Kick-off: physician's beam scale with height rod

Surgeries, schools and gyms that weigh in pounds want a scale that needs no power, can be trusted for decades and also measures height. We will make a mechanical beam scale for a standing person, read at eye level, with a height rod on its column. Plan for 4,000 a year. It is mid-priced trade equipment: cost matters, but not ahead of accuracy.

What it must do:
- Weigh up to 400 lb (1,780 N) in 4 oz divisions, the usual class for this trade.
- Read the same within 0.1% wherever the person stands with both feet on the platform.
- Let the user reset zero by at least 1 kg each way.
- Put the weight reading 1.25 to 1.65 m above the floor.
- Measure heights from 70 to 190 cm, to the nearest centimetre.
- Offer a flat standing area of at least 230 x 330 mm, no more than 120 mm above the floor.
- Stay upright when a 400 lb person stands on the platform's edge.
- Last 20 years at about 50 weighings a working day, some 250,000 in all, with normal recalibration.

Limits:
- It stands loose on a hard floor, within 500 mm wide and 600 mm deep.
- It is no taller than 1.7 m when the height rod is not in use.
- One person has to be able to move it: 20 kg at most.
- It is used in dry, heated rooms and wiped with a damp cloth.

We have the usual resources of a scale maker: machining, welding, painting, sheet metal work, assembly and a calibration room. Regular suppliers offer forgings, castings, rubber and plastic mouldings, extrusions, turned parts, springs, pressings, sintered parts, printing, plating and heat treatment.

## Design

**What 400 lb by 4 oz asks of the beam**

400 lb in quarter pounds is 1,600 divisions. On one bar with ticks 1 mm apart, that is 1.6 m of scale in a 500 mm width. So I split the reading. A large poise takes 50 lb steps along a lower bar, from 0 to 350 lb, and a small poise covers 50 lb on an upper bar. Its 200 divisions over 330 mm of travel stand 1.65 mm apart.

**Reducing 1,780 N to something a poise can balance**

Levers in the base reduce the load 18.56:1 (464 mm over 25 mm). A draft rod in the column then pulls with 1,780 / 18.56 = 96 N. If it pulled the beam directly, a 262 g poise would need steps of 84 mm, and seven of them make 588 mm, wider than the whole scale may be. A second lever in the head, 144 mm over 48 mm, reduces the pull by another 3:1, to 32 N. The total is 55.68:1.

The beam's load edge lies 18 mm from its fulcrum. The fulcrum's yoke is 17 mm wide and the load hanger 16 mm, in nearly the same planes, so 18 mm leaves 1.5 mm between them. 50 lb then needs 22,680 g x 18 / 55.68 = 7,332 g mm. That is 262 g over a 28 mm step, or 22.2 g over 330 mm.

**The same reading at every corner**

The platform stands on four knife edges, two on each of two base levers. The long lever runs from the front to the column. If the rear lever also ran straight to the column, it would have only about 119 mm from its fulcrum. For 18.56:1 its load arm would be 6.4 mm, where 0.1% is 0.006 mm. So the rear lever points forward and hands its force to the long lever through a centre hanger. Both levers have a load arm of 25 mm and 172.5 mm to that hanger, so front and rear are reduced alike.

The platform's bearings also set the distance between the levers: 0.17 mm of spread is 0.1% of 172.5 mm. Two steel channels therefore run fore and aft under the platform, beside the bearings. I estimate 0.1 mm of spread at full load, still to be tested.

**Sixteen knife edges for 250,000 weighings**

The levers and the beam turn on corners of 6 mm square pivots in hardened tool steel. They rock in case-hardened seats of 110 degrees, which leaves 10 degrees either way. With the whole 1,780 N on one pivot, each side carries 890 N about 5 mm out; over a section modulus of 25.5 mm³ that is 175 MPa.

Pivots are pressed into broached seats whose corners are relieved, so that the edges pass untouched. Most hangers are open hooks, which go on after the pivots are in. Two loose check plates hold the platform sideways and stop it lifting off. Fore and aft the hangers centre it.

**Settling, zero and trimming**

The pointer has 5 mm each way in a loop at the head's right end. I expect one division to move it about 4 mm, to be tested. A nib on a leaf spring drops into a notch for each 50 lb step; another leaf gives the small poise friction.

For zero, a screw moves a 158 g sintered weight along the beam. Its 10 mm of travel to the left is worth 158 g x 10 x 55.68 / 18 = 4.9 kg, and the 38.5 mm to the right about 19 kg.

Castings scatter by a few per cent, so both poises are cast light. A steel slug, 7.7 g in the large one, is cut to weight at calibration and gives about 3% either way.

**A height rod that folds under 1.7 m**

A single rail for 190 cm would stand 2 m above the floor. Instead an inner aluminium tube slides in an outer one and is read at the outer's top edge, from 105 to 201 cm. For children a latch frees the headpiece's slider, which runs down the tubes and is read on the outer one, from 60 to 105 cm. Marks are 5 mm apart.

**Making 4,000 a year**

- Base, platform, column and head are laser cut and folded, which needs corner reliefs and holes clear of the bends. The base is powder coated. The platform, column and head get air-dried paint, because the platform and head carry hardened seats that should stay out of the oven.
- Lever arms are 4 mm S355, cut, bent and broached, then welded to ties of the same steel in a jig that holds them by their pivot seats.
- The base levers' hangers and the platform's bearings are formed from sheet, 4 mm for the corner hangers and 2 mm for the rest, and their seats are shaved in line.
- The beam is die-cast aluminium. Its pivot seats are drilled and its notches milled in one set-up, and the seats are then broached, since 0.1 mm on an 18 mm arm is already 0.6%.
- The large poise is die-cast zinc, the small one aluminium. Cores set their masses.
- The height rod's two tubes are extruded. The mat, covers, rod cap and slider are moulded, with draft and even walls.
- Screws (except the zero screw), nuts, washers, spacers, rubber feet, the disc spring and the hinge's shoulder screw are bought.

**Building it from the column down**

1. Weld and coat the base, the levers, and the column with its head.
2. Build up the beam in its yoke, fit the trig loop and shelf lever, aim the pointer, and link beam and shelf lever.
3. Set the draft rod to length on the bench and hang it in through the column's open back.
4. Push in the feet and fix the column with six 1/4-20 screws.
5. Hook the base levers in from below, the long one first.
6. Fit check plates, platform and mat, calibrate, and snap on the beam covers.
7. Screw the wall strap to the back of the column, hang the height rod on its two screws and set the headpiece level.

**Check against the brief**

- 400 lb by 4 oz: the range and divisions are met. Strength at the corners holds by the sums that follow, if the bends take it; that and the rest are to be tested. In soft 2 mm sheet, with half the load on one corner, the corner hanger's hook would see about 220 MPa (890 N, 9.9 mm off the middle of its 8.25 mm spine). A 400 lb person on one foot over a corner doubles that, and also twists the lever arm. At 440 MPa the hook could open and drop the platform, so the corner hangers are 4 mm S355: 220 MPa against a yield of 355. Their legs stand 6 mm apart, which leaves a bend radius of 3 mm at most. It is 2.5 mm, and the horns they hang on have bevelled edges to seat in it. The lever arm bends with 1,780 N x 25 mm = 44.5 N m, and past the tie it slants inward by 59.4 degrees. Its thin plate is too soft to carry much of that as twist. As bending alone it comes to 44.5 / cos 59.4° = 87 N m, or 270 MPa over a section modulus of 323 mm³, and the tie gets 75 N m, or 233 MPa. Mild steel would yield at 235, so arms and ties are S355 too. On the side edge, 30 mm outside the bearings, a check plate's pull adds up to 1,780 N x 30 / 201 = 266 N to the corner. That makes 253 MPa in the hanger and 311 MPa in the arm, still under 355. A trial has to show that 4 mm S355 takes the bends, 2.5 mm inside in the hangers and 4 mm in the arms, without cracking.
- Same reading within 0.1%: to be tested. The levers agree as drawn, but 0.1% of the load arm is 0.025 mm, closer than broached seats hold. A corner that is out has to be honed at calibration, with its hanger unhooked.
- Zero of 1 kg each way: met, 4.9 kg on the short side.
- Reading height: met, with the bars' middles at 1.43 and 1.50 m, inside 1.25 to 1.65 m.
- Heights: met, 60 to 201 cm by 5 mm, where 70 to 190 cm by 1 cm is asked. Drawn right out, the inner rod is soft: I estimate 1 to 2 degrees of twist for each newton sideways at the blade's tip. That stays open until a trial shows that it can be used so; if not, the tube needs a thicker wall.
- Standing area and step: met, about 260 x 360 mm, flat but for a recess 0.3 mm deep inside its border, and 102 mm up (at least 230 x 330 mm, at most 120 mm up).
- Edge loading: met for overturning. The mat's side edge lies 6.5 mm outside the feet's centres, so 1,780 N tips with 12 N m against 22 N m from the scale's own weight. The platform also overhangs its bearings by about 30 mm there, so its far side lifts until a check plate catches it; the strength of that catch is to be tested. The empty scale is less steady: about 20 N backward at the head tips it, and 15 N sideways (22 N m over 1.45 m). A child could pull it over, and wider feet won't stop that: at the full 500 mm and 20 kg it would still tip at 34 N (196 N x 0.25 m / 1.45 m). So a 1 mm steel strap hangs from a screw high on the back of the column, and has to be screwed to a wall wherever children can get at the scale. A pull of 200 N at the head puts 227 N on it (200 N x 1.45 m / 1.28 m), or 22 MPa. A wall screw and plug have to come in the box, but aren't in the model yet. The brief has the scale standing loose, so I still have to ask the buyer whether it may be tied to a wall.
- Size: met, about 438 mm wide, 528 mm deep and 1,515 mm high, against 500, 600 and 1,700 mm.
- Mass: met, about 17.4 kg of the 20 kg allowed, by adding up the pieces.
- 20 years: to be tested on knife edges and seats.
- Damp wiping: to be tested. Most outer metal is painted, coated, plated or anodised, but nothing is sealed.
- Cost: not costed.

I won't release it until the bends in 4 mm S355 have passed their trial and the levers, with their welds, have held 1,780 N on the mat's side edge at one corner.

design.py (build123d, millimetres) builds the pieces and their assembly, and ends with product, the parts list, where each made piece names the folder of its shop programs. Its other words: bodies: what moves as one, the first standing still; joins: how the copies of a body hold; joints: a tree, each at 0 in the pose drawn; after: joints that move first; holds_by: the pair that keeps a setting, or hand, or load; flexible: thin and springy; stops: copies that meet at the end of a range; loops: pins that close a linkage; couples: gears, screws, belts and cables; followers: pushed along until they touch; order: each copy with the way it comes from, and how far; show: about six seconds of the product at work; bends: pressed aside as the other moves; limbs: a latch, tab or flap that bends as part of its piece; carries: the load of its use; yearly: how many are made in a year; spec: the ratings, loads, sizes and flows of such a product. Part 1 of 3:

FILE: design.py
"""Eye-level physician beam scale with height rod: 400 lb by 4 oz, 60 to 201 cm."""

from math import atan, cos, degrees, radians, sin, sqrt, tan

from build123d import *


# Base, with y = 0 at its front face
BASE_W, BASE_SIDE, BASE_L, BASE_REAR_W = 284, 396, 528, 112
BASE_T, BASE_H = 2, 70
FOOT_D, FOOT_H, FOOT_STEM, FOOT_IN, FOOT_X, REAR_FOOT_Y = 19, 4, 8, 14, 130, 519  # a foot under each corner of the mat and one behind the column
BASE_TOP = FOOT_H + BASE_H
BASE_PLAN = [(-BASE_W / 2, 0), (BASE_W / 2, 0), (BASE_W / 2, BASE_SIDE), (BASE_REAR_W / 2, BASE_L), (-BASE_REAR_W / 2, BASE_L), (-BASE_W / 2, BASE_SIDE)]
TAPER = atan((BASE_W - BASE_REAR_W) / 2 / (BASE_L - BASE_SIDE))
CROSS_T, FOOT_PLATE_T, FOOT_PLATE_L = 3, 3, 36
CROSS_H = BASE_H - BASE_T - FOOT_PLATE_T

# Platform and mat
MAT_W, MAT_L, MAT_H, MAT_WALL, MAT_TOP, MAT_Y = 273, 375, 20, 2.5, 102, 197.5
MAT_BORDER, MAT_RIB_PITCH, MAT_RIBS = 13, 18, 15
PLATFORM_W, PLATFORM_L, PLATFORM_H, PLATFORM_T = 265, 367, 17, 2.5
STIFFENER_W, STIFFENER_H, STIFFENER_L, STIFFENER_X = 40, 15, 350, 68  # they run fore and aft beside the bearings, so that the load doesn't spread the two levers

# Two check plates lie across the base and keep the platform from sliding along its knife edges. Fore and aft the hangers centre it, and its posts bump in the base
CHECK_X, CHECK_Y, CHECK_L, CHECK_W, CHECK_T = 5.5 * MAT_RIB_PITCH, 85, 80, 20, 2.5
POST_D, POST_BORE, POST_PLAY, POST_FLOAT, PLATFORM_POST, BASE_POST, POST_WASHER = 10, 5.3, 0.3, 2.5, 25, 3, 1.2
CHECK_Z = BASE_TOP - BASE_T - POST_WASHER - BASE_POST
PLATFORM_TOP = CHECK_Z + PLATFORM_POST + PLATFORM_T
MAT_RIB = MAT_TOP - MAT_WALL - PLATFORM_TOP
PLATFORM_POSTS, BASE_POSTS = [[(side * x, MAT_Y + side * CHECK_Y) for side in (-1, 1)] for x in (CHECK_X, CHECK_X - CHECK_L)]

# Knife edges are the corners of square pivots, pressed in to the stop of a jig; each rocks 10 degrees either way in a V
PIVOT, PIVOT_L, PIVOT_TIP, PIVOT_LEAD, PIVOT_SEAT, BEAM_SEAT, SEAT_RELIEF = 6, 32, 5.6, 25, 5.91, 5.96, 0.8
EDGE = PIVOT / sqrt(2)
VEE, VEE_ROOT, EYE_W, EYE_H = 110, 1, 11.5, 9.5  # the eye clears the pivot's side corners by 1.5
LIP, MOUTH, HOOK_FRONT, HOOK_SPINE, HOOK_FOOT = 2.5, 8.8, 6.5, 14, 6  # an open hook goes on after its pivot is pressed in
LINK_T, NARROW, MEDIUM, WIDE = 2, 6, 12, 20  # sheet; inside of the three kinds of stirrup
HANGER_DROP, HANGER_NECK = 32, 8  # from the back of the bridge to the knife edge
CORNER_T, CORNER_BEND = 4, 2.5  # the corner hangers carry the whole load, so they are thicker; their bend's inside radius
CORNER_DROP = HANGER_DROP - LINK_T + CORNER_T

# Base levers: 464 / 25 = 18.56 to 1 from every corner, welded in a jig that holds them by their pivot seats
LEVER_T, LEVER_H, LEVER_Z, ARM_X = 4, 22, 30, 102
FULCRUM_Y, LOAD_ARM, TIE_AT, ARM_BENDS, ARM_END, TAIL_RISE = 25, 25, 51.5, (57, 115), 141, 27
CENTRE_ARM = MAT_Y - FULCRUM_Y
REAR_FULCRUM_Y, CROSS_Y = MAT_Y + CENTRE_ARM, 2 * MAT_Y - BASE_T + CROSS_T
LOAD_POINTS = [(side * ARM_X, y) for y in (FULCRUM_Y + LOAD_ARM, REAR_FULCRUM_Y - LOAD_ARM) for side in (-1, 1)]
EDGE_Z = LEVER_Z - EDGE  # the fulcrum, load and nose edges lie on one level
HORN_Z = EDGE_Z + HANGER_DROP - LINK_T
ARM_PIVOTS = [(0, 0), (LOAD_ARM, -2 * EDGE)]
CENTRE_HANGER_Z = 14

# Column and head; the draft rod, the shelf lever and the beam lie in the plane y = AXIS_Y
AXIS_Y, COLUMN_D, COLUMN_T, COLUMN_FRONT_W, COLUMN_REAR_W, COLUMN_GAP = 489, 62, 1.5, 41, 101, 44
COLUMN_Y, COLUMN_TOP, COLUMN_TABS, COLUMN_HOLE_Z, COLUMN_R = AXIS_Y - COLUMN_D / 2, 1309, 1380, 1297, 4
NOSE_ARM = AXIS_Y - FULCRUM_Y
FRONT_SCREWS = [(-8, 32), (8, 58)]  # x, and height over the base
REAR_SCREWS = [(x, z) for z in (20, 44) for x in (-33, 33)]
STRAP_X, STRAP_Z, STRAP_W, STRAP_T, STRAP_PITCH, STRAP_HOLES = 33, 1280, 16, 1, 15, 12  # ties the column to a wall
TRUSS_D, TRUSS_PITCH, TRUSS_L = 6.35, 1.27, 12.7  # 1/4-20 x 1/2 in
TONGUE_T, TONGUE_PLAY, FRONT_TONGUE, REAR_TONGUE = 6, 0.2, (34, 70), (84, 54)  # what the column is screwed to
FRONT_TONGUE_Y, REAR_TONGUE_Y = [AXIS_Y + side * (COLUMN_D / 2 - COLUMN_T - TONGUE_PLAY - TONGUE_T / 2) for side in (-1, 1)]
HEAD_W, HEAD_T, HEAD_TOP, HEAD_END_H, HEAD_MID_H, HEAD_FLAT = 420, 1.5, 1388, 46, 76, 48
HEAD_D = COLUMN_D + 2 * HEAD_T

# Shelf lever, 3 to 1, and draft rod
SHELF_ARM, SHELF_W, SHELF_Z, SHELF_LINE = 48, 17, 1360, 17  # the three edges lie on one line, so far under the web
ROD_D, HOOK_R, HOOK_ARC, HOOK_TIP, HOOK_BACK, HOOK_JOG, ROD_TOP, ROD_THREAD = 4, 7, 150, 3, 6, 45, 1338, 24
HOOK_Z = HORN_Z + sqrt((HOOK_R - ROD_D / 2) ** 2 - (HANGER_NECK / 2) ** 2)
STIRRUP_Z = SHELF_Z - HANGER_DROP

# Beam; its heights count from its underside
BEAM_Z, BEAM_LEFT, BEAM_RIGHT, BEAM_H, BEAM_T, BAR, LEFT_POST = 1420, -222, 203, 86, 5, 18, 20
BEAM_FULCRUM_X, BEAM_ARM, PIVOT_LINE = -78, 18, 33
BEAM_LOAD_X, PIVOT_Z = BEAM_FULCRUM_X - BEAM_ARM, BEAM_Z + PIVOT_LINE
BEAM_PIVOTS = [(BEAM_FULCRUM_X, PIVOT_LINE + EDGE), (BEAM_LOAD_X, PIVOT_LINE - EDGE)]
HUB, HUB_SLOPE = 18.5, 9  # across the thrust points; how the hubs fall away from them
PLATE_LEFT, PLATE_H, DRAFT = -128, 46, 2
POINTER_Y, POINTER_H, POINTER_TIP, POINTER_PLAY = 45, 14, 215, 5
STRIP_H, STRIP_T, TICK_W, TICK_DEPTH = 12, 0.5, 0.3, 0.3  # ticks and height marks are filled with white paint after anodising
UPPER_STRIP_L, LOWER_STRIP_L = 387, 244
TRIG_T, TRIG_W, TRIG_H, TRIG_SCREWS = 2.5, 42, 96, [(-10, -22), (10, -22)]
SWING = degrees(atan(POINTER_PLAY / (HEAD_W / 2 + TRIG_T - BEAM_FULCRUM_X)))
NUT_PLATE_T, NUT_PLATE_H = 4, 20
YOKE_W, YOKE_FOOT, YOKE_WEB, YOKE_SEAT, SIDE_W, SIDE_T = 17, 21, (6, 26), PIVOT_Z - HEAD_TOP, 16, 1.5  # the yoke, and the sides of the beam hanger
YOKE_ROOT = 0.3  # the root of the yoke's Vs is so tight that it draws the pointer back from the sides of the trig loop
YOKE_SCREWS = [(-17.5, 1), (17.5, 1)]  # across, and to the left: reached from below, beside the shelf lever, to aim the pointer
COVER_X, COVER_W, COVER_H, COVER_D, COVER_WALL, COVER_HOOK, COVER_FOOT, COVER_DRAFT, COVER_GROOVE = -93.5, 59, 87, 24, 2, 8, 46, 2.5, (14, 19)

# Poises. 50 lb pulls the beam with 22680 g x 18 / 55.68 = 7332 g mm: 261.9 g over one step, 22.2 g over the upper bar
LARGE_X, LARGE_W, LARGE_D, LARGE_BELOW, LARGE_ABOVE, STEP, STEPS = -35.5, 49, 12, 25, 42, 28, 7
LARGE_RANGE = [-0.4, STEPS * STEP + 0.4]  # its stops lie past the end notches, so that the notches alone place it
SMALL_X, SMALL_W, SMALL_D, SMALL_H, FINE_TRAVEL, DIVISIONS = -172.5, 26, 7.7, 36, 330, 200
LARGE_SCREWS, SMALL_SCREWS, POISE_SEAT, POISE_SCREW_L = [(-13, 31), (13, 31)], [(-8, 13.2), (8, 13.2)], 4, 8
POISE_TAP, LARGE_DRILL, SMALL_DRILL = POISE_SCREW_L - POISE_SEAT + 1, 7, 5.8
LARGE_CORE, SMALL_CORE = 6.4, 6.5  # the cores' depths set the masses
# Each poise is cast light, and its slug is cut to weight when the scale is calibrated; there is room for twice the usual length
TRIM_D, TRIM_L, TRIM_AT = 14, 6.4, (0, 31)
SMALL_TRIM, SMALL_TRIM_L, SMALL_TRIM_AT = (6, 3), 5, (0, 13.6)
LEAF_T, LEAF_W, LEAF_R, LEAF_NIB, PRELOAD = 0.3, 6, 1.2, 2.4, 0.6  # leaf springs, drawn PRELOAD into what they press
NOTCH, NOTCH_ROOT, NOTCH_PRELOAD = 1.5, 1, 0.45  # in the top of the lower bar; the nib carries the large poise's weight, so that nothing drags as it centres
LEAF_PIN, LEAF_RIDGE, LEAF_EYE, LEAF_WRAP, SMALL_NIB = -16.5, -11, 3, 250, 7.8  # pin and ridge count from the nib
LEAF_H = LEAF_NIB - (LEAF_R + LEAF_T / 2) * (sqrt(2) - 1) + LEAF_T
SMALL_FLOOR = -BAR / 2 - LEAF_H + PRELOAD + 0.2  # with no notch to climb out of, it bears more preload
LARGE_FLOOR = -BAR / 2 - LEAF_H + NOTCH_PRELOAD + NOTCH - (LEAF_R + LEAF_T) * (sqrt(2) - 1)

# Zero adjustment
ZERO_Y, ZERO_D, ZERO_PITCH, ZERO_L, ZERO_THREAD, ZERO_HEAD = 34, 5, 0.8, 100, 79, (8, 3.5)
ZERO_BOSS = (BEAM_LEFT - 0.5, BEAM_LEFT + LEFT_POST + 0.5)
ZERO_SCREW_X = ZERO_BOSS[0] + ZERO_HEAD[1]
ZERO_GROOVE = ZERO_BOSS[1] - ZERO_SCREW_X
ZERO_SPRING_D, ZERO_SPRING_WIRE, ZERO_SPRING_L, ZERO_BORE, ZERO_HOLE, ZERO_BRIDGE = 7.4, 0.8, 12, 8.4, 5.3, 4
WEIGHT_X, WEIGHT_L, WEIGHT_D, WEIGHT_ABOVE, WEIGHT_BELOW, WEIGHT_STOP = -177, 20, 28, 9, 49, -197
WEIGHT_RANGE = [WEIGHT_STOP - WEIGHT_X + WEIGHT_L / 2, PLATE_LEFT - 0.5 - WEIGHT_X - WEIGHT_L / 2]

OUTER_W, OUTER_D, OUTER_WALL, OUTER_BACK, OUTER_SLOT, OUTER_Y, OUTER_Z, OUTER_L = 36, 21, 1.5, 2.2, 6, 425, 88, 1080
LAND_W, LAND_T = 26, 2.2  # the back is thicker where it is tapped
OUTER_FULL = OUTER_D + LAND_T
INNER_W, INNER_D, INNER_WALL, INNER_SLOT, INNER_L, INNER_Z = 32.2, 12.2, 1.4, 5, 1088, 180
INNER_Y = OUTER_Y + OUTER_WALL + 0.15
SLOT_Y = INNER_Y + INNER_D / 2
RAISED, REACH, LOWEST, MARK, MARK_DEPTH, MARK_IN = 90, 870, 600, 5, 0.25, 1.6
STOP_X, STOP_UP, STOP_GAP = -8.5, 12, 4.75
STOP_ZS = [INNER_Z + STOP_UP - RAISED - STOP_GAP, INNER_Z + STOP_UP + REACH + STOP_GAP]
MOUNT_ZS, MOUNT_W, MOUNT_H, MOUNT_T, MOUNT_HOOK, MOUNT_SCREWS = (210, 850), 48, 48, 1.5, 12, [(-8, -10), (8, -10)]
MOUNT_D = COLUMN_Y - OUTER_Y - OUTER_FULL
BRAKE_T, BRAKE_W, BRAKE_Z, BRAKE_SPAN, BRAKE_RIVETS = 0.8, 10, 1158, 70, (0, -10)
RIVET_GRIP = BRAKE_T + OUTER_BACK + LAND_T
BRAKE_H = OUTER_Y + OUTER_D - OUTER_BACK - INNER_Y - INNER_D + 0.4
HINGE_Y, HINGE_Z, HINGE_UP, HANG = 412, 1253, 11, 15
BLADE_L, BLADE_W, BLADE_T = 255, 24, 2.5
CAP_T, CAP_PLUG = 2.5, 6
# The slider's heights count from the hinge
LUG_X, LUG_T, LUG_H, LUG_L, LUG_CORE, LEVEL_ARM = 19, 9.5, 16, 24, (4.2, 10.5), 20
NECK_T, NECK_TOP, NECK_BOTTOM, INDEX = 4, 7, -62, -54
SHOE_H, SHOE_PAD, SHOE_PLAY, SHOE_TOP, SHOE_LEAF = 100, 12, 0.15, INNER_Z + INNER_L - CAP_PLUG - HINGE_Z, -52
LATCH_X, LATCH_T, LATCH_W, LATCH_ROOT, LATCH_SWING, BARB, BARB_Y = -6, 3, 4, -8, 4.5, 1.6, SHOE_TOP + CAP_PLUG + CAP_T + 0.1
SHOULDER_D, SHOULDER_L, HINGE_BORE, WASHER_T, DISC_H = 6, 16, 6.03, 1.6, 0.48  # ISO 7379 shoulder screw in reamed holes; a washer covers the relief under its head
LUG_DRAFT = (SLOT_Y - HINGE_Y - 6) * tan(radians(0.6))  # by so much the lug is thinner a side under the washers
RIB_X = LUG_X + LUG_T - LUG_DRAFT + WASHER_T
SHOE_SPAN, SHOE_POCKET, LEDGE, LEAF_ROOM = 31, 1.8, 1.5, 1.2  # the slider's leaf lies on ledges, with room under its middle
SHOE_FLOOR = -INNER_W / 2 + INNER_WALL - PRELOAD + LEAF_H
HEIGHT_NOW = HINGE_Z - HINGE_UP - MAT_TOP
SLIDER_DROP = HEIGHT_NOW - RAISED - LOWEST  # with the inner rod right down
# Centres of the slots' round ends: the slider's neck meets the inner rod's, and under it the tube is closed
INNER_SLOT_END = HINGE_Z + NECK_BOTTOM - SLIDER_DROP + sqrt(INNER_SLOT ** 2 - NECK_T ** 2) / 2
OUTER_SLOT_END = INNER_SLOT_END - RAISED - 3
OUTER_MARKS = {h: MAT_TOP + h + HINGE_UP + INDEX - OUTER_Z for h in range(LOWEST, HEIGHT_NOW - RAISED + 1, MARK)}  # read at the slider's index
INNER_MARKS = {h: OUTER_Z + OUTER_L - INNER_Z + HEIGHT_NOW - h for h in range(HEIGHT_NOW - RAISED, HEIGHT_NOW + REACH + 1, MARK)}

UP, DOWN = (Align.CENTER, Align.CENTER, Align.MIN), (Align.CENTER, Align.CENTER, Align.MAX)
LEFT, RIGHT, FRONT, BACK, ABOVE, BELOW = (-1, 0, 0), (1, 0, 0), (0, -1, 0), (0, 1, 0), (0, 0, 1), (0, 0, -1)


# Places, sketches and features that many pieces share

def at(x, y, z, toward=(0, 0, 1), across=None):
    """A place whose z points toward, and whose x lies across."""
    return Plane((x, y, z), x_dir=across, z_dir=toward).location


def outline(*corners):
    """A face through corners (x, y) or (x, y, radius)."""
    with BuildSketch() as sketch:
        Polygon(*[corner[:2] for corner in corners], align=None)
        for x, y, *radius in corners:
            if radius:
                fillet(sketch.vertices().sort_by_distance((x, y, 0))[0], radius[0])
    return sketch.sketch


def symmetric(*right):
    return outline(*right, *[(-x, *rest) for x, *rest in reversed(right) if x])


def patch(x0, x1, y0, y1, radius=0):
    return outline(*[(x, y, radius) if radius else (x, y) for x, y in ((x0, y0), (x1, y0), (x1, y1), (x0, y1))])


def bent(points, t, radius=None):
    """The section of a strip whose middle follows the points; its bends have the inside radius t, unless one is given."""
    with BuildSketch() as sketch:
        with BuildLine():
            FilletPolyline(*points, radius=(radius or t) + t / 2)
        trace(line_width=t)
    return sketch.sketch


def pocket(face, depth, draft, radius):
    """What a core takes out of a casting: drafted, with its floor rounded. A negative depth goes down."""
    with BuildPart() as core:
        extrude(face, abs(depth), dir=(0, 0, depth), taper=draft)
        fillet(core.edges().group_by(Axis.Z)[-1 if depth > 0 else 0], radius)
    return core.part


def turned(*profile):
    with BuildPart() as part:
        with BuildSketch(Plane.XZ):
            add(outline(*profile))
        revolve(axis=Axis.Z)
    return part.part


def seats(*places, size=PIVOT_SEAT):
    """Square holes for pivots, with reliefs at the corners that let the knife edges pass untouched."""
    with BuildSketch() as sketch:
        with Locations(*places):
            Rectangle(size, size, rotation=45)
            for turn in (0, 90):
                Rectangle(size * sqrt(2) + SEAT_RELIEF, SEAT_RELIEF, rotation=turn)
    return sketch.sketch


def stirrup(side, inside, t=LINK_T, bend=None):
    """A U with its bridge on z = 0 and its legs up, cut to the side view (y, z)."""
    box, x, bend = side.bounding_box(), (inside + t) / 2, bend or (t / 2 if inside == NARROW else t)
    with BuildPart() as part:
        with BuildSketch(Plane.XZ):
            add(bent([(-x, box.max.Y + 1), (-x, t / 2), (x, t / 2), (x, box.max.Y + 1)], t, bend))
        extrude(amount=box.size.X, both=True)
        with BuildSketch(Plane.YZ):
            add(side)
        extrude(amount=inside + t, both=True, mode=Mode.INTERSECT)
    return part.part


def vee(height, stock=0, radius=VEE_ROOT):
    """The corner of a V seat, whose round root lies on the origin, and the point of its flank at that height; stock is left for shaving."""
    half = radians(VEE / 2)
    apex = stock - radius * (1 / sin(half) - 1)
    return (0, apex, radius), ((height - apex) * tan(half), height, 1)


def eye(stock=0, radius=VEE_ROOT):
    root, _ = vee(0, stock, radius)
    return symmetric(root, (EYE_W / 2, root[1] + EYE_W / 2 / tan(radians(VEE / 2)), 1), (EYE_W / 2, EYE_H, 3))


def hook(stock=0):
    """An eye that is open toward +x: the pivot comes in over the lip and drops into the V."""
    root, lip = vee(LIP, stock)
    back = (-EYE_W / 2, root[1] + EYE_W / 2 / tan(radians(VEE / 2)), 1)
    return outline(root, lip, (HOOK_FRONT + 5, LIP), (HOOK_FRONT + 5, LIP + MOUTH), (-EYE_W / 2, LIP + MOUTH, 4), back)


def hung(seat, opening):
    """The opening turned over, so that its V lies at the far end of a leg."""
    return Pos(Y=seat) * opening.mirror(Plane.XZ)


def hook_side(seat, stock):
    """Side view of a leg with a hook at its end."""
    with BuildSketch() as side:
        add(outline((-HOOK_SPINE + 3, 0), (HOOK_FRONT, 0), (HOOK_FRONT, seat + HOOK_FOOT - 1, 4), (-HOOK_SPINE + 3, seat + HOOK_FOOT - 1, 7)))
        add(hung(seat, hook(stock)), mode=Mode.SUBTRACT)
    return side.sketch


def pan(plan, t, radius, height):
    """Sheet under z = 0 with a wall bent down along each edge of the plan."""
    points = [Vector(corner) for corner in plan]
    sides = [b - a for a, b in zip(points, points[1:] + points[:1])]
    mitres = [tan(radians(a.get_angle(b)) / 2) for a, b in zip(sides[-1:] + sides, sides + sides[:1])]
    relief, bend = t, radius + t
    with BuildPart() as part:
        with BuildSketch() as top:
            Polygon(*plan, align=None)
            offset(amount=-bend, kind=Kind.INTERSECTION)
            with Locations(*top.vertices()):
                Circle(relief, mode=Mode.SUBTRACT)
        extrude(amount=-t)
        for start, side, m0, m1 in zip(points, sides, mitres, mitres[1:]):
            edge, length = Plane(start, x_dir=side, z_dir=(0, 0, 1)), side.length
            a, b = bend * m0 + relief, length - bend * m1 - relief
            with BuildSketch(Plane(start, x_dir=edge.y_dir, z_dir=side).offset(a)):
                add(bent([(bend + 0.5, -t / 2), (t / 2, -t / 2), (t / 2, -height)], t, radius))
            extrude(amount=b - a)
            with BuildSketch(edge.offset(-bend)):
                add(patch(t * m0 + 0.2, length - t * m1 - 0.2, 0, t))
            extrude(amount=bend - height)
    return part.part


# Base

def make_base():
    with BuildPart() as base:
        add(pan(BASE_PLAN, BASE_T, BASE_T, BASE_H))
        with BuildSketch():  # openings
            with Locations(*LOAD_POINTS):
                RectangleRounded(24, 26, 4)
            add(patch(-10, 10, FRONT_TONGUE_Y - 2, AXIS_Y + 13, 4))
            for y, (width, _) in ((FRONT_TONGUE_Y, FRONT_TONGUE), (REAR_TONGUE_Y, REAR_TONGUE)):
                with Locations((0, y)):
                    Rectangle(width + 2 * TONGUE_PLAY, TONGUE_T + 2 * TONGUE_PLAY)
            with Locations(*PLATFORM_POSTS):
                Circle(POST_D / 2 + POST_FLOAT)
            with Locations(*BASE_POSTS):
                Circle(2.75)
        extrude(amount=-BASE_T, mode=Mode.SUBTRACT)
    return base.part

def slanted_wall(y):
    """The x of the inner face of the base's slanted wall."""
    return BASE_W / 2 - (y - BASE_SIDE) * tan(TAPER) - BASE_T / cos(TAPER)


def cross_corners(half, depth=CROSS_H):
    """The right half of a plate that stands across the base, from the underside of its top down, with a gate for the lever's tail."""
    gate = LEVER_Z + LEVER_H / 2 + 7 - BASE_TOP + BASE_T
    return (half - 4, 0), (half, -4), (half, -depth), (7, -depth, 2), (7, gate, 4)


def make_cross_member():
    with BuildPart() as member:
        with BuildSketch():
            add(symmetric(*cross_corners(slanted_wall(CROSS_Y), BASE_H - BASE_T)))
        extrude(amount=CROSS_T)
    return member.part


def column_plate(y, tongue, screws):
    """Stands between the slanted walls; its tongue rises through the base's top into the column."""
    width, height = tongue
    with BuildPart() as plate:
        with BuildSketch():
            add(symmetric((width / 2, BASE_T + height, 3), (width / 2, 0), *cross_corners(slanted_wall(y + TONGUE_T / 2))))
            with Locations(*[(x, BASE_T + z) for x, z in screws]):  # 1/4-20
                Circle(TRUSS_D / 2, mode=Mode.SUBTRACT)
        extrude(amount=TONGUE_T / 2, both=True)
    return plate.part


def make_front_column_plate():
    return column_plate(FRONT_TONGUE_Y, FRONT_TONGUE, FRONT_SCREWS)


def make_rear_column_plate():
    return column_plate(REAR_TONGUE_Y, REAR_TONGUE, REAR_SCREWS)


def foot_plate(foot, shape):
    """Ties walls together at their lower edge and carries a foot."""
    with BuildPart() as plate:
        with BuildSketch():
            add(shape)
            with Locations(foot):
                Circle(FOOT_STEM / 2, mode=Mode.SUBTRACT)
        extrude(amount=FOOT_PLATE_T / 2, both=True)
    return plate.part

def make_corner_foot_plate():
    """Drawn where it lies in front on the right, and turned over for the left."""
    x, y, past_hanger = BASE_W / 2 - BASE_T, BASE_T + FOOT_PLATE_L, ARM_X - 14
    return foot_plate((FOOT_X, FOOT_IN), outline((past_hanger, BASE_T), (x, BASE_T), (x, y), (x - 8, y, 3), (past_hanger, BASE_T + 8, 3)))


def make_rear_foot_plate():
    rear = BASE_L - BASE_T
    front = 2 * REAR_FOOT_Y - rear
    return foot_plate((0, REAR_FOOT_Y), symmetric((slanted_wall(front), front), (slanted_wall(rear), rear)))


def make_hanger_bracket():
    """A post with a horn, on whose crowned seat the hanger's bridge rocks; the origin is the corner of the base's top and wall."""
    middle, seat, crown, slope = FULCRUM_Y - BASE_T, HORN_Z - BASE_TOP + BASE_T, 12, radians(14)
    near, far, apex = middle - HANGER_NECK / 2 - 2, middle + HANGER_NECK / 2 + 1, seat + crown * (1 / cos(slope) - 1)
    with BuildPart() as bracket:
        with BuildSketch(Plane.YZ):
            add(outline((4, 0), (0, -4), (0, -CROSS_H), (8, -CROSS_H), (8, seat - 11, 3), (far + 4, seat - 11, 2), (far + 4, seat + LIP, 1), (far + 1, seat + LIP, 1),
                        (far, apex - (far - middle) * tan(slope), 1), (middle, apex, crown), (near, apex - (middle - near) * tan(slope), 2), (near, 0)))
        extrude(amount=LEVER_T / 2, both=True)
        for y0, y1, top in ((near + 1, far - 0.7, seat), (far, far + 5, seat + LIP)):  # bevelled edges, which clear the bend of the hanger
            with BuildSketch(Plane.XZ.offset(-y0)):
                add(symmetric((0, top + 0.15), (LEVER_T, top + 0.15 - 0.38 * LEVER_T), (LEVER_T, top + 1)))
            extrude(amount=y0 - y1, mode=Mode.SUBTRACT)
    return bracket.part


# Levers

def make_pivot():
    end, lead = PIVOT_L / 2, (PIVOT - PIVOT_TIP / 2) / tan(radians(PIVOT_LEAD))
    with BuildPart() as pivot:
        Box(PIVOT_L, PIVOT, PIVOT)
        with BuildSketch():  # lead-ins
            add(symmetric((end, 0), (end, PIVOT_TIP / 2), (end - lead, PIVOT)))
        revolve(axis=Axis.X, mode=Mode.INTERSECT)
    return pivot.part


def lever_arm(side):
    """The origin is the middle of the fulcrum pivot; the load pivot sits lower, in a lug."""
    lap, h, lug = side * (LEVER_T - ARM_X), LEVER_H / 2, -4 * EDGE
    with BuildPart() as arm:
        with BuildSketch():
            add(bent([(0, -h), (0, ARM_BENDS[0]), (lap, ARM_BENDS[1]), (lap, ARM_END)], LEVER_T))
        extrude(amount=h, both=True)
        fillet([edge for end in (0, -1) for edge in arm.edges().filter_by(Axis.X).group_by(Axis.Y)[end]], 3)
        with BuildSketch(Plane.YZ):
            add(outline((LOAD_ARM - 18, -h), (LOAD_ARM - 6, lug, 8), (LOAD_ARM + 6, lug, 8), (LOAD_ARM + 18, -h)))
        extrude(amount=LEVER_T / 2, both=True)
        with BuildSketch(Plane.YZ):
            add(seats(*ARM_PIVOTS))
        extrude(amount=LEVER_T, both=True, mode=Mode.SUBTRACT)
    return arm.part


def make_left_lever_arm():
    return lever_arm(-1)


def make_right_lever_arm():
    return lever_arm(1)


def make_lever_tie():
    with BuildPart() as tie:
        Box(2 * ARM_X - LEVER_T, LEVER_T, LEVER_H)
    return tie.part


def make_lever_tail():
    """The long lever's tail arches over the short lever."""
    h, start, down, end = LEVER_H / 2, ARM_BENDS[1] - 3, 2 * CENTRE_ARM - TIE_AT + 10, NOSE_ARM + 9
    with BuildPart() as tail:
        with BuildSketch(Plane.YZ):
            add(outline((start, -h - 4, 3), (ARM_END + 2, -h - 4, 3), (ARM_END + 2, TAIL_RISE - h, 5), (down, TAIL_RISE - h, 10), (down + 36, -h, 30), (end, -h, 6),
                        (end, h, 6), (down + 44, h, 10), (down + 8, TAIL_RISE + h, 30), (start, TAIL_RISE + h, 20)))
            add(seats((CENTRE_ARM, TAIL_RISE), (NOSE_ARM, 0)), mode=Mode.SUBTRACT)
        extrude(amount=LEVER_T / 2, both=True)
    return tail.part


def make_lever_nose():
    h, start = LEVER_H / 2, ARM_BENDS[1] - 3
    with BuildPart() as nose:
        with BuildSketch(Plane.YZ):
            add(outline((start, -h - 4, 3), (ARM_END + 4, -h - 4, 5), (ARM_END + 14, -h, 5), (CENTRE_ARM + h, -h, 6), (CENTRE_ARM + h, h, 6), (start, h, 3)))
            add(seats((CENTRE_ARM, 0)), mode=Mode.SUBTRACT)
        extrude(amount=LEVER_T / 2, both=True)
    return nose.part


def lever_hanger(stock, drop, t, bend=None):
    neck, end = HANGER_NECK / 2, drop + HOOK_FOOT
    with BuildSketch() as side:
        add(outline((-neck, 0), (neck, 0), (neck, drop - MOUTH), (HOOK_FRONT, drop - MOUTH), (HOOK_FRONT, end, 4), (-HOOK_SPINE, end, 9), (-HOOK_SPINE, drop - 15, 8), (-neck, drop - 25, 4)))
        add(hung(drop, hook(stock)), mode=Mode.SUBTRACT)
    return stirrup(side.sketch, NARROW, t, bend)


def make_hanger(stock=0):
    """Hangs on a horn at a corner of the base."""
    return lever_hanger(stock, CORNER_DROP, CORNER_T, CORNER_BEND)


def make_nose_hanger(stock=0):
    """Hangs in the draft rod's hook."""
    return lever_hanger(stock, HANGER_DROP, LINK_T)


CENTRE_SEATS = (EDGE_Z - CENTRE_HANGER_Z, LEVER_Z + TAIL_RISE + EDGE - CENTRE_HANGER_Z)


def make_centre_hanger(stock=0):
    with BuildSketch() as side:
        add(hook_side(CENTRE_SEATS[1], stock))
        add(Pos(Y=CENTRE_SEATS[0]) * hook(stock), mode=Mode.SUBTRACT)
    return stirrup(side.sketch, NARROW)


# Platform

def make_platform():
    x, y = PLATFORM_W / 2, PLATFORM_L / 2
    with BuildPart() as platform:
        add(pan([(-x, -y), (x, -y), (x, y), (-x, y)], PLATFORM_T, 1.5 * PLATFORM_T, PLATFORM_H))
        with Locations(*[(x, y - MAT_Y) for x, y in PLATFORM_POSTS]):
            Hole(2.75)
    return platform.part


def make_stiffener():
    return stirrup(patch(-STIFFENER_L / 2, STIFFENER_L / 2, 0, STIFFENER_H), STIFFENER_W - 2 * LINK_T)


BEARING_SEAT = PLATFORM_TOP - PLATFORM_T - EDGE_Z


def make_platform_bearing(stock=0):
    """Two forked legs, whose V seats stand on the knife edge."""
    with BuildSketch() as side:
        add(symmetric((9, 0), (9, BEARING_SEAT + 5.5, 1)))
        add(Pos(Y=BEARING_SEAT) * eye(stock), mode=Mode.SUBTRACT)
    return stirrup(side.sketch, MEDIUM)


def make_check_plate():
    """Lies loose on the washers of its two posts, under the base's top, where it also keeps the platform from lifting off."""
    with BuildPart() as plate:
        with BuildSketch():
            SlotCenterToCenter(CHECK_L, CHECK_W)
            with GridLocations(CHECK_L, 0, 2, 1):
                Circle(POST_D / 2 + POST_PLAY, mode=Mode.SUBTRACT)
        extrude(amount=CHECK_T)
    return plate.part


def mat_outside():
    with BuildPart() as mat:
        with BuildSketch():
            RectangleRounded(MAT_W, MAT_L, 7)
        extrude(amount=MAT_H, taper=DRAFT)
        fillet(mat.edges().group_by(Axis.Z)[-1], 5)
        with BuildSketch(Plane.XY.offset(MAT_H)):
            RectangleRounded(MAT_W - 2 * MAT_BORDER, MAT_L - 2 * MAT_BORDER, 6)
        extrude(amount=-0.3, taper=30, mode=Mode.SUBTRACT)
    return mat.part


def make_mat():
    with BuildPart() as room:
        with BuildSketch():
            RectangleRounded(MAT_W - 2 * MAT_WALL, MAT_L - 2 * MAT_WALL, 7 - MAT_WALL)
        extrude(amount=MAT_H - MAT_WALL, taper=DRAFT)
        fillet(room.edges().group_by(Axis.Z)[-1], 5 - MAT_WALL)
    with BuildPart() as mat:
        add(mat_outside())
        add(room.part, mode=Mode.SUBTRACT)
        with BuildSketch(Plane.XY.offset(MAT_H - MAT_WALL)):
            with GridLocations(MAT_RIB_PITCH, 0, MAT_RIBS, 1):
                Rectangle(1.2, PLATFORM_L - 13)
        extrude(amount=-MAT_RIB, taper=0.6)
    return mat.part


# Column and head

def make_column():
    front, rear, t = COLUMN_FRONT_W / 2, COLUMN_REAR_W / 2, COLUMN_T
    right = [(front, t / 2), (rear, COLUMN_D - t / 2), (COLUMN_GAP / 2, COLUMN_D - t / 2)]  # open back
    with BuildPart() as column:
        with BuildSketch():
            add(bent([(-x, y) for x, y in reversed(right)] + right, t, COLUMN_R))
        extrude(amount=COLUMN_TOP - BASE_TOP)
        with BuildSketch(Plane.XY.offset(COLUMN_TOP - BASE_TOP)):  # tabs, spot welded inside the head
            add(patch(4 - front, front - 4, 0, t))
            add(patch(COLUMN_GAP / 2, rear - 9, COLUMN_D - t, COLUMN_D))
            mirror(about=Plane.YZ)
        extrude(amount=COLUMN_TABS - COLUMN_TOP)
        with BuildSketch(Plane.XZ):
            with Locations(*FRONT_SCREWS):
                Circle(3.6)
            with Locations(*[(0, z + MOUNT_HOOK - BASE_TOP) for z in MOUNT_ZS]):  # for M5 clinch nuts
                Circle(3.2)
            with Locations((0, COLUMN_HOLE_Z - BASE_TOP)):
                Circle(2.5)
        extrude(amount=-t, mode=Mode.SUBTRACT)
        with BuildSketch(Plane.XZ.offset(-COLUMN_D)):
            with Locations((STRAP_X, STRAP_Z - BASE_TOP)):  # for the wall strap's M5 clinch nut
                Circle(3.2)
            with Locations(*REAR_SCREWS):
                Circle(3.6)
        extrude(amount=t, mode=Mode.SUBTRACT)
    return column.part


def make_wall_strap():
    """Hangs down the column's back. Where children can get at the scale, it is bent out and screwed to a wall through the hole that leaves it shortest."""
    with BuildPart() as strap:
        with BuildSketch():
            add(patch(-STRAP_W / 2, STRAP_W / 2, -STRAP_W / 2 - (STRAP_HOLES - 1) * STRAP_PITCH, STRAP_W / 2, 6))
            with Locations(*[(0, -k * STRAP_PITCH) for k in range(STRAP_HOLES)]):
                Circle(2.75, mode=Mode.SUBTRACT)
        extrude(amount=STRAP_T)
    return strap.part


def make_head():
    x, y = HEAD_W / 2, HEAD_D / 2
    with BuildPart() as head:
        add(pan([(-x, -y), (x, -y), (x, y), (-x, y)], HEAD_T, HEAD_T, HEAD_END_H))
        with BuildSketch(Plane.XZ.offset(y - HEAD_T), Plane.XZ.offset(-y)):
            add(symmetric((x - HEAD_T - 0.2, -HEAD_END_H), (HEAD_FLAT / 2, -HEAD_MID_H)))
        extrude(amount=HEAD_T)
        with BuildSketch():  # under the covers
            with Locations((BEAM_LOAD_X, 0)):
                RectangleRounded(SIDE_W + 4, PIVOT_L + 7, 2)
            with Locations(*[(BEAM_FULCRUM_X - left, y) for y, left in YOKE_SCREWS]):
                Circle(1.9)
            with Locations(*[(COVER_X + side * (COVER_W / 2 - 1.9), 0) for side in (-1, 1)]):
                RectangleRounded(3.4, 2 * COVER_HOOK + 0.8, 0.3)
        extrude(amount=-HEAD_T, mode=Mode.SUBTRACT)
        with BuildSketch(Plane.YZ.offset(x)):
            with Locations(*TRIG_SCREWS):
                Circle(2.4)
        extrude(amount=-HEAD_T, mode=Mode.SUBTRACT)
    return head.part


def make_nut_plate():
    """Lies inside the head's right end, from its front wall to its rear wall."""
    with BuildPart() as plate:
        with BuildSketch(Plane.YZ):
            with Locations((0, TRIG_SCREWS[0][1])):
                Rectangle(COLUMN_D, NUT_PLATE_H)
            with Locations(*TRIG_SCREWS):  # M4
                Circle(2, mode=Mode.SUBTRACT)
        extrude(amount=-NUT_PLATE_T)
    return plate.part


def make_trig_loop():
    window = BEAM_Z + POINTER_Y - HEAD_TOP
    with BuildPart() as loop:
        with BuildSketch(Plane.YZ):
            add(symmetric((TRIG_W / 2, -34, 3), (TRIG_W / 2, TRIG_H / 2, 30), (TRIG_W / 2 - 6, TRIG_H, 4)))
            half = POINTER_H / 2 + POINTER_PLAY
            add(symmetric((7, window - half, 1), (7, window - 2), (5, window), (7, window + 2), (7, window + half, 1)), mode=Mode.SUBTRACT)
            with Locations(*TRIG_SCREWS):
                Circle(2.4, mode=Mode.SUBTRACT)
        extrude(amount=TRIG_T)
    return loop.part


SHELF_SEAT = HEAD_TOP - HEAD_T - SHELF_Z


def make_shelf_yoke(stock=0):
    return stirrup(hook_side(SHELF_SEAT, stock), WIDE)


SHELF_PIVOTS = [(-SHELF_ARM, SHELF_LINE - EDGE), (0, SHELF_LINE + EDGE), (-BEAM_LOAD_X, SHELF_LINE - EDGE)]


def make_shelf_lever():
    near, far = -SHELF_ARM - 9, 9 - BEAM_LOAD_X
    with BuildSketch() as side:
        add(outline((near, 0), (far, 0), (far, SHELF_LINE + 5, 3), (10, SHELF_LINE + 13, 20), (-10, SHELF_LINE + 13, 20), (near, SHELF_LINE + 5, 3)))
        add(seats(*SHELF_PIVOTS), mode=Mode.SUBTRACT)
    return stirrup(side.sketch, SHELF_W - 2 * LINK_T)


def make_rod_stirrup(stock=0):
    with BuildPart() as part:
        add(stirrup(hook_side(HANGER_DROP, stock), WIDE))
        Hole(ROD_D / 2 + 0.25)
    return part.part


def make_draft_rod():
    """It hangs in the column; with the long lever's nose pushed up 3.5, its hook swings in under the bridge of the nose's hanger."""
    with BuildPart() as rod:
        with BuildLine(Plane.YZ) as path:
            bow = CenterArc((0, 0), HOOK_R, 180, HOOK_ARC)
            Line(bow @ 1, bow @ 1 + (bow % 1) * HOOK_TIP)
            neck = HOOK_BACK + HOOK_R * tan(radians(HOOK_JOG / 2))
            FilletPolyline((-HOOK_R, 0), (-HOOK_R, neck), (0, neck + HOOK_R / tan(radians(HOOK_JOG))), (0, ROD_TOP - HOOK_Z), radius=HOOK_R)
        with BuildSketch(Plane.XY.offset(ROD_TOP - HOOK_Z)):
            Circle(ROD_D / 2)
        sweep(path=path.wire())
    return rod.part


def make_beam_yoke(stock=0):
    """A channel that stands on two turned-out feet; its web, under the beam, keeps the legs apart."""
    t, x, half, top, (low, high) = LINK_T, (WIDE + LINK_T) / 2, YOKE_W / 2, YOKE_SEAT + EYE_H + 3, YOKE_WEB
    edge = t - half
    with BuildPart() as yoke:
        with BuildSketch(Plane.XZ):
            add(bent([(YOKE_FOOT, t / 2), (x, t / 2), (x, top + 1)], t))
            mirror(about=Plane.YZ)
        extrude(amount=YOKE_W, both=True)
        with BuildSketch(Plane.YZ):
            add(outline((half, 0), (half, top, 5), (-half, top, 5), (-half, high + 20, 10), (edge, high + 8, 10), (edge, 0)))
            add(Pos(Y=YOKE_SEAT) * eye(stock, YOKE_ROOT), mode=Mode.SUBTRACT)
        extrude(amount=YOKE_FOOT, both=True, mode=Mode.INTERSECT)
        with BuildSketch(Plane.XY.offset(low)):
            add(bent([(-x, 0), (-x, edge - 1.5 * t), (x, edge - 1.5 * t), (x, 0)], t))
        extrude(amount=high - low)
        with Locations(*YOKE_SCREWS):  # M3
            Hole(1.5, t)
    return yoke.part


SIDE_SEAT = (PIVOT_Z - SHELF_Z) / 2


def make_beam_hanger_side(stock=0):
    with BuildPart() as side:
        with BuildSketch():
            RectangleRounded(SIDE_W, 2 * SIDE_SEAT + 7, 6)
            add([Pos(Y=-SIDE_SEAT) * eye(stock), hung(SIDE_SEAT, eye(stock))], mode=Mode.SUBTRACT)
            Circle(1.6, mode=Mode.SUBTRACT)
        extrude(amount=SIDE_T)
    return side.part


# Beam and poises: x along the beam, y up, parted on z = 0

UPPER_STRIP_AT, LOWER_STRIP_AT = (SMALL_X + FINE_TRAVEL / 2, BEAM_H - BAR / 2), (LARGE_X + STEPS * STEP / 2, BAR / 2)


def zero_bore():
    """The seat of the zero screw's head and spring, which a slide forms."""
    floor, through, slope = ZERO_HEAD[1] + ZERO_SPRING_L, ZERO_BOSS[1] - ZERO_BOSS[0], tan(radians(1.6))
    mouth, neck = ZERO_BORE / 2 + floor * slope, ZERO_HOLE / 2 + (through - floor) * slope
    pin = turned((0, -20), (mouth, -20), (mouth, 0), (ZERO_BORE / 2, floor, 0.5), (neck, floor), (ZERO_HOLE / 2, through), (0, through))
    return at(ZERO_BOSS[0], ZERO_Y, 0, RIGHT) * pin


def zero_bridges():
    """Two half rings, one behind the other and on either side of the parting, carry the screw's end: each as (ring, groove)."""
    with BuildPart() as ring:
        with BuildSketch():
            add(outline((-ZERO_BRIDGE / 2, 0), (ZERO_BRIDGE / 2, 0), (ZERO_BRIDGE / 2 - 0.3, 5.5), (0.3 - ZERO_BRIDGE / 2, 5.5)))
        revolve(axis=Axis.X, revolution_arc=180)
    groove = ring.part & Rot(Y=90) * Cylinder(ZERO_HOLE / 2, ZERO_BRIDGE, mode=Mode.PRIVATE)
    places = [Pos(PLATE_LEFT + (0.5 + 1.25 * k) * ZERO_BRIDGE, ZERO_Y) * Rot(X=180 * k) for k in (0, 1)]
    return [(place * ring.part, place * groove) for place in places]

def beam_casting():
    post, upper, p0, p1 = BEAM_LEFT + LEFT_POST, BEAM_H - BAR, POINTER_Y - POINTER_H / 2, POINTER_Y + POINTER_H / 2
    large0, large1 = LARGE_X - LARGE_W / 2 + LARGE_RANGE[0], LARGE_X + LARGE_W / 2 + LARGE_RANGE[1]
    small0, small1 = SMALL_X - SMALL_W / 2, SMALL_X + SMALL_W / 2 + FINE_TRAVEL
    tip, bridges, (x0, x1) = ZERO_SCREW_X + ZERO_L + 3, zero_bridges(), ZERO_BOSS
    hub = turned((0, 0), (8.2, 0), (8.2, BEAM_T / 2), (7, BEAM_T / 2, 1), (6.75, HUB / 2 + 1), (0, HUB / 2 + 1))
    point = turned((0, 0), (15, 0), (15, HUB / 2 - 14 * tan(radians(HUB_SLOPE))), (1, HUB / 2), (0, HUB / 2))
    pin = turned((0, 0), (2.2, 0), (2.7, HUB / 2), (0, HUB / 2))
    with BuildPart() as beam:
        with BuildSketch():
            add(outline((BEAM_LEFT, 0, 3), (BEAM_RIGHT, 0, 3), (BEAM_RIGHT, p0, 2), (POINTER_TIP, p0, 2), (POINTER_TIP, p1, 2), (BEAM_RIGHT, p1, 2), (BEAM_RIGHT, BEAM_H, 3), (BEAM_LEFT, BEAM_H, 3)))
            add(outline((post, upper, 2), (post, BAR + 6, 1), (WEIGHT_STOP, BAR + 6, 1), (WEIGHT_STOP, BAR, 1), (PLATE_LEFT, BAR, 1), (PLATE_LEFT, PLATE_H, 3), (large0, PLATE_H, 3),
                        (large0, BAR), (large1, BAR), (large1, upper, 2)), mode=Mode.SUBTRACT)
            add(patch(PLATE_LEFT - 5, tip, ZERO_Y - ZERO_HOLE / 2 - 0.1, ZERO_Y + ZERO_HOLE / 2 + 0.1, 1), mode=Mode.SUBTRACT)
            for x in (small0 - 3, small1):  # stops of the small poise
                add(patch(x, x + 3, upper - 3, upper + 2, 0.8))
        extrude(amount=BEAM_T / 2, taper=DRAFT)
        for x, y in BEAM_PIVOTS:  # each hub rises to a thrust point on its knife edge, and can touch its bearing only there
            add(Pos(x, y) * hub & Pos(x, PIVOT_LINE) * point)
        with Locations(*BEAM_PIVOTS):
            add(pin, mode=Mode.SUBTRACT)
        with BuildSketch(Plane.XY.offset(BEAM_T / 2)):
            for place, length in ((UPPER_STRIP_AT, UPPER_STRIP_L), (LOWER_STRIP_AT, LOWER_STRIP_L)):
                with Locations(place):
                    RectangleRounded(length + 1, STRIP_H + 0.6, 1)
        extrude(amount=-STRIP_T - 0.1, taper=5, mode=Mode.SUBTRACT)
        mirror(about=Plane.XY)
        with BuildSketch(Plane((0, ZERO_Y, 0))):  # boss of the zero screw
            add(outline((x0, 0), (x1, 0), (x1, 4.9), (x1 - 0.2, 6.5), (x0 + 0.2, 6.5), (x0, 4.9)))
        revolve(axis=Axis((0, ZERO_Y, 0), RIGHT))
        add([ring for ring, _ in bridges])
        add([zero_bore(), *[groove for _, groove in bridges]], mode=Mode.SUBTRACT)
    return beam.part

def make_beam():
    with BuildPart() as beam:
        add(beam_casting())
        with BuildSketch():
            add(seats(*BEAM_PIVOTS, size=BEAM_SEAT))
            with Locations(*[(LARGE_X + k * STEP, BAR - NOTCH) for k in range(STEPS + 1)]):  # a milled notch for each 50 lb
                add(symmetric((0, 0, NOTCH_ROOT), (2 * NOTCH, 2 * NOTCH)))
        extrude(amount=HUB, both=True, mode=Mode.SUBTRACT)
    return beam.part


UPPER_TICKS = [((k / DIVISIONS - 0.5) * FINE_TRAVEL, 8 if k % 4 == 0 else 5.5 if k % 2 == 0 else 4) for k in range(DIVISIONS + 1)]
LOWER_TICKS = [((k - STEPS / 2) * STEP, 8) for k in range(STEPS + 1)]
TICK_TOP = STRIP_H / 2 - 1


def strip_blank(length):
    with BuildPart() as strip:
        with BuildSketch():
            RectangleRounded(length, STRIP_H, 1)
        extrude(amount=STRIP_T)
    return strip.part


def graduated_strip(length, ticks):
    with BuildPart() as strip:
        add(strip_blank(length))
        with BuildSketch(Plane.XY.offset(STRIP_T)):
            for height in sorted({height for _, height in ticks}):
                with Locations(*[(x, TICK_TOP - height / 2) for x, h in ticks if h == height]):
                    Rectangle(TICK_W, height)
        extrude(amount=-TICK_DEPTH, mode=Mode.SUBTRACT)
    return strip.part


def make_upper_strip():
    return graduated_strip(UPPER_STRIP_L, UPPER_TICKS)


def make_lower_strip():
    return graduated_strip(LOWER_STRIP_L, LOWER_TICKS)


def index_window(half, low, high):
    """The window that a poise is read through, with a tooth that points at the tick."""
    return symmetric((half, low, 1.2), (half, high, 1.2), (2, high), (0, TICK_TOP - 1, 0.4))


def large_poise_outside(back):
    with BuildPart() as poise:
        with BuildSketch():
            add(patch(-LARGE_W / 2, LARGE_W / 2, -LARGE_BELOW, LARGE_ABOVE, 3))
        extrude(amount=LARGE_D, taper=DRAFT)
        fillet(poise.edges().group_by(Axis.Z)[-1], 1)
        add(pocket(Pos(Z=LARGE_D) * patch(3 - LARGE_W / 2, LARGE_W / 2 - 3, 3 - LARGE_BELOW, LARGE_ABOVE - 3, 2), -1.5, 20, 0.6), mode=Mode.SUBTRACT)
        add(pocket(Pos(Z=LARGE_D) * patch(-14, 14, -9, 20, 2), 4.8 - LARGE_D, 3, 0.6), mode=Mode.SUBTRACT)
        extrude(Pos(Z=4.8) * index_window(11, -6, 7), -2, taper=3, mode=Mode.SUBTRACT)
        if back:
            with BuildSketch(Plane.XY.offset(POISE_SEAT)):
                with Locations(*LARGE_SCREWS):
                    Circle(3.1)
            extrude(amount=LARGE_D, taper=-DRAFT, mode=Mode.SUBTRACT)
    return poise.part


def small_poise_outside(back):
    with BuildPart() as poise:
        with BuildSketch():
            RectangleRounded(SMALL_W, SMALL_H, 2)
        extrude(amount=SMALL_D, taper=DRAFT)
        fillet(poise.edges().group_by(Axis.Z)[-1], 0.8)
        extrude(Pos(Z=SMALL_D) * index_window(6.5, -7.8, 8.4), 2.8 - SMALL_D, taper=3, mode=Mode.SUBTRACT)
        if back:
            with BuildSketch(Plane.XY.offset(POISE_SEAT)):
                with Locations(*SMALL_SCREWS):
                    Circle(3)
            extrude(amount=SMALL_D, taper=-DRAFT, mode=Mode.SUBTRACT)
    return poise.part


def spring_pocket():
    """The room of a poise's spring, whose nib stands on x = 0 and whose underside lies on y = 0: a pin that is tight in its eye, and a ridge that lifts its nib 0.3 more."""
    left, right, low, deep = LEAF_PIN - 2.8, LEAF_NIB + 1.2, -LEAF_EYE - 1.3, LEAF_W / 2 + 0.2
    with BuildPart() as room:
        with BuildSketch():
            add(outline((left, 1.8), (left, low, 2), (LEAF_PIN + 2.8, low, 2), (LEAF_RIDGE - 0.8, 0), (LEAF_RIDGE, 0), (LEAF_RIDGE + 2, -2.2, 1), (right, -2.2, 1), (right, 1.8)))
        extrude(amount=deep, taper=DRAFT)
        with Locations((LEAF_PIN, -LEAF_EYE / 2)):
            Cone(LEAF_EYE / 2, LEAF_EYE / 2 + 0.09, deep, align=UP, mode=Mode.SUBTRACT)
    return room.part


def poise_half(outside, spring_at, cores, screws, back, lead=0, spring_above=False):
    """The inside: a channel that rides on the bar, a pocket for the leaf spring under or above it, cores and screw holes."""
    rooms = [pocket(patch(-LARGE_W, LARGE_W, -BAR / 2 - 0.4, BAR / 2 + 0.05), 2.8, DRAFT, 0.4), Pos(spring_at) * spring_pocket()]
    with BuildPart() as half:
        add(outside)
        add(cores, mode=Mode.SUBTRACT)
        for room in rooms:
            add(room.mirror(Plane.XZ) if spring_above else room, mode=Mode.SUBTRACT)
        if back or lead:
            with BuildSketch():
                with Locations(*screws):
                    Circle(1.9 if back else 1.1)
            extrude(amount=POISE_SEAT if back else lead, taper=DRAFT, mode=Mode.SUBTRACT)
        if back:
            mirror(about=Plane.YZ, mode=Mode.REPLACE)
    return half.part


def large_poise_casting(back):
    x, top = LARGE_W / 2 - 2.5, LARGE_ABOVE - 2.5
    boss = turned((0, 0), (4.4, 0), (4.8, LARGE_CORE, 0.6), (6, LARGE_CORE), (6, LARGE_D), (0, LARGE_D))
    faces = [patch(-x, x, 2.5 - LARGE_BELOW, -11.3, 2), patch(16, x, -6, 20, 2), patch(-x, -16, -6, 6, 2),
             outline((-x, 16, 2), (-16, 16, 2), (-16, 22.5, 1), (x, 22.5, 2), (x, top, 2), (-x, top, 2))]
    cores = [pocket(face, LARGE_CORE, 4, 0.6) - [Pos(place) * boss for place in LARGE_SCREWS] for face in faces]
    return poise_half(large_poise_outside(back), (0, LARGE_FLOOR), cores, LARGE_SCREWS, back, LARGE_DRILL - 0.5, spring_above=True)


def small_poise_casting(back):
    x, y = SMALL_W / 2 - 1.5, SMALL_H / 2 - 1.5
    faces = [patch(-4, 4, 10.8, y, 1.2), patch(-4, x, -y, -13.8, 1.2), patch(7.8, x, -7.6, 8.4, 1.2), patch(-x, -7.8, -7.6, 8.4, 1.2)]
    cores = [pocket(face, SMALL_CORE, 4, 0.6) for face in faces]
    return poise_half(small_poise_outside(back), (SMALL_NIB, SMALL_FLOOR), cores, SMALL_SCREWS, back)


def tapped(casting, screws, drilled):
    with BuildPart() as half:
        add(casting)
        with Locations(*screws):  # M3
            Cylinder(1.5, POISE_TAP, align=UP, mode=Mode.SUBTRACT)
            Cylinder(1.25, drilled, align=UP, mode=Mode.SUBTRACT)
    return half.part


def make_large_poise_front():
    return tapped(large_poise_casting(False), LARGE_SCREWS, LARGE_DRILL)


def make_large_poise_back():
    return large_poise_casting(True)


def make_small_poise_front():
    return tapped(small_poise_casting(False), SMALL_SCREWS, SMALL_DRILL)


def make_small_poise_back():
    return small_poise_casting(True)


def make_trim_weight():
    with BuildPart() as weight:
        Cylinder(TRIM_D / 2, TRIM_L, align=DOWN)
    return weight.part


def make_small_trim_weight():
    with BuildPart() as weight:
        Box(*SMALL_TRIM, SMALL_TRIM_L, align=DOWN)
    return weight.part


def make_poise_spring():
    """Its eye grips a pin, so that it has no play along the bar; it bends over a ridge, and its nib presses on the bar's edge."""
    y = LEAF_T / 2
    with BuildPart() as spring:
        with BuildSketch():
            with BuildLine():
                CenterArc((LEAF_PIN, -LEAF_EYE / 2), LEAF_EYE / 2 + y, 90, LEAF_WRAP)
                FilletPolyline((LEAF_PIN, y), (-LEAF_NIB, y), (0, y + LEAF_NIB), (LEAF_NIB, y), radius=LEAF_R + y)
            trace(line_width=LEAF_T)
        extrude(amount=LEAF_W / 2, both=True)
    return spring.part


def make_zero_screw():
    with BuildPart() as screw:
        Cylinder(ZERO_HEAD[0] / 2, ZERO_HEAD[1], align=UP)
        fillet(screw.edges().group_by(Axis.Z)[-1], 0.5)
        Cylinder(ZERO_D / 2, ZERO_L, align=DOWN)
        chamfer(screw.edges().group_by(Axis.Z)[0], 0.5)
        with Locations((0, 0, ZERO_HEAD[1])):
            Box(ZERO_HEAD[0], 1.2, 1.5, align=DOWN, mode=Mode.SUBTRACT)
        with BuildSketch(Plane.XZ):  # groove for a DIN 6799 ring, size 4
            add(patch(2, ZERO_D, -ZERO_GROOVE - 0.75, -ZERO_GROOVE))
        revolve(axis=Axis.Z, mode=Mode.SUBTRACT)
    return screw.part


def make_zero_spring():
    return make_washer(ZERO_SPRING_D - 2 * ZERO_SPRING_WIRE, ZERO_SPRING_D, ZERO_SPRING_L)
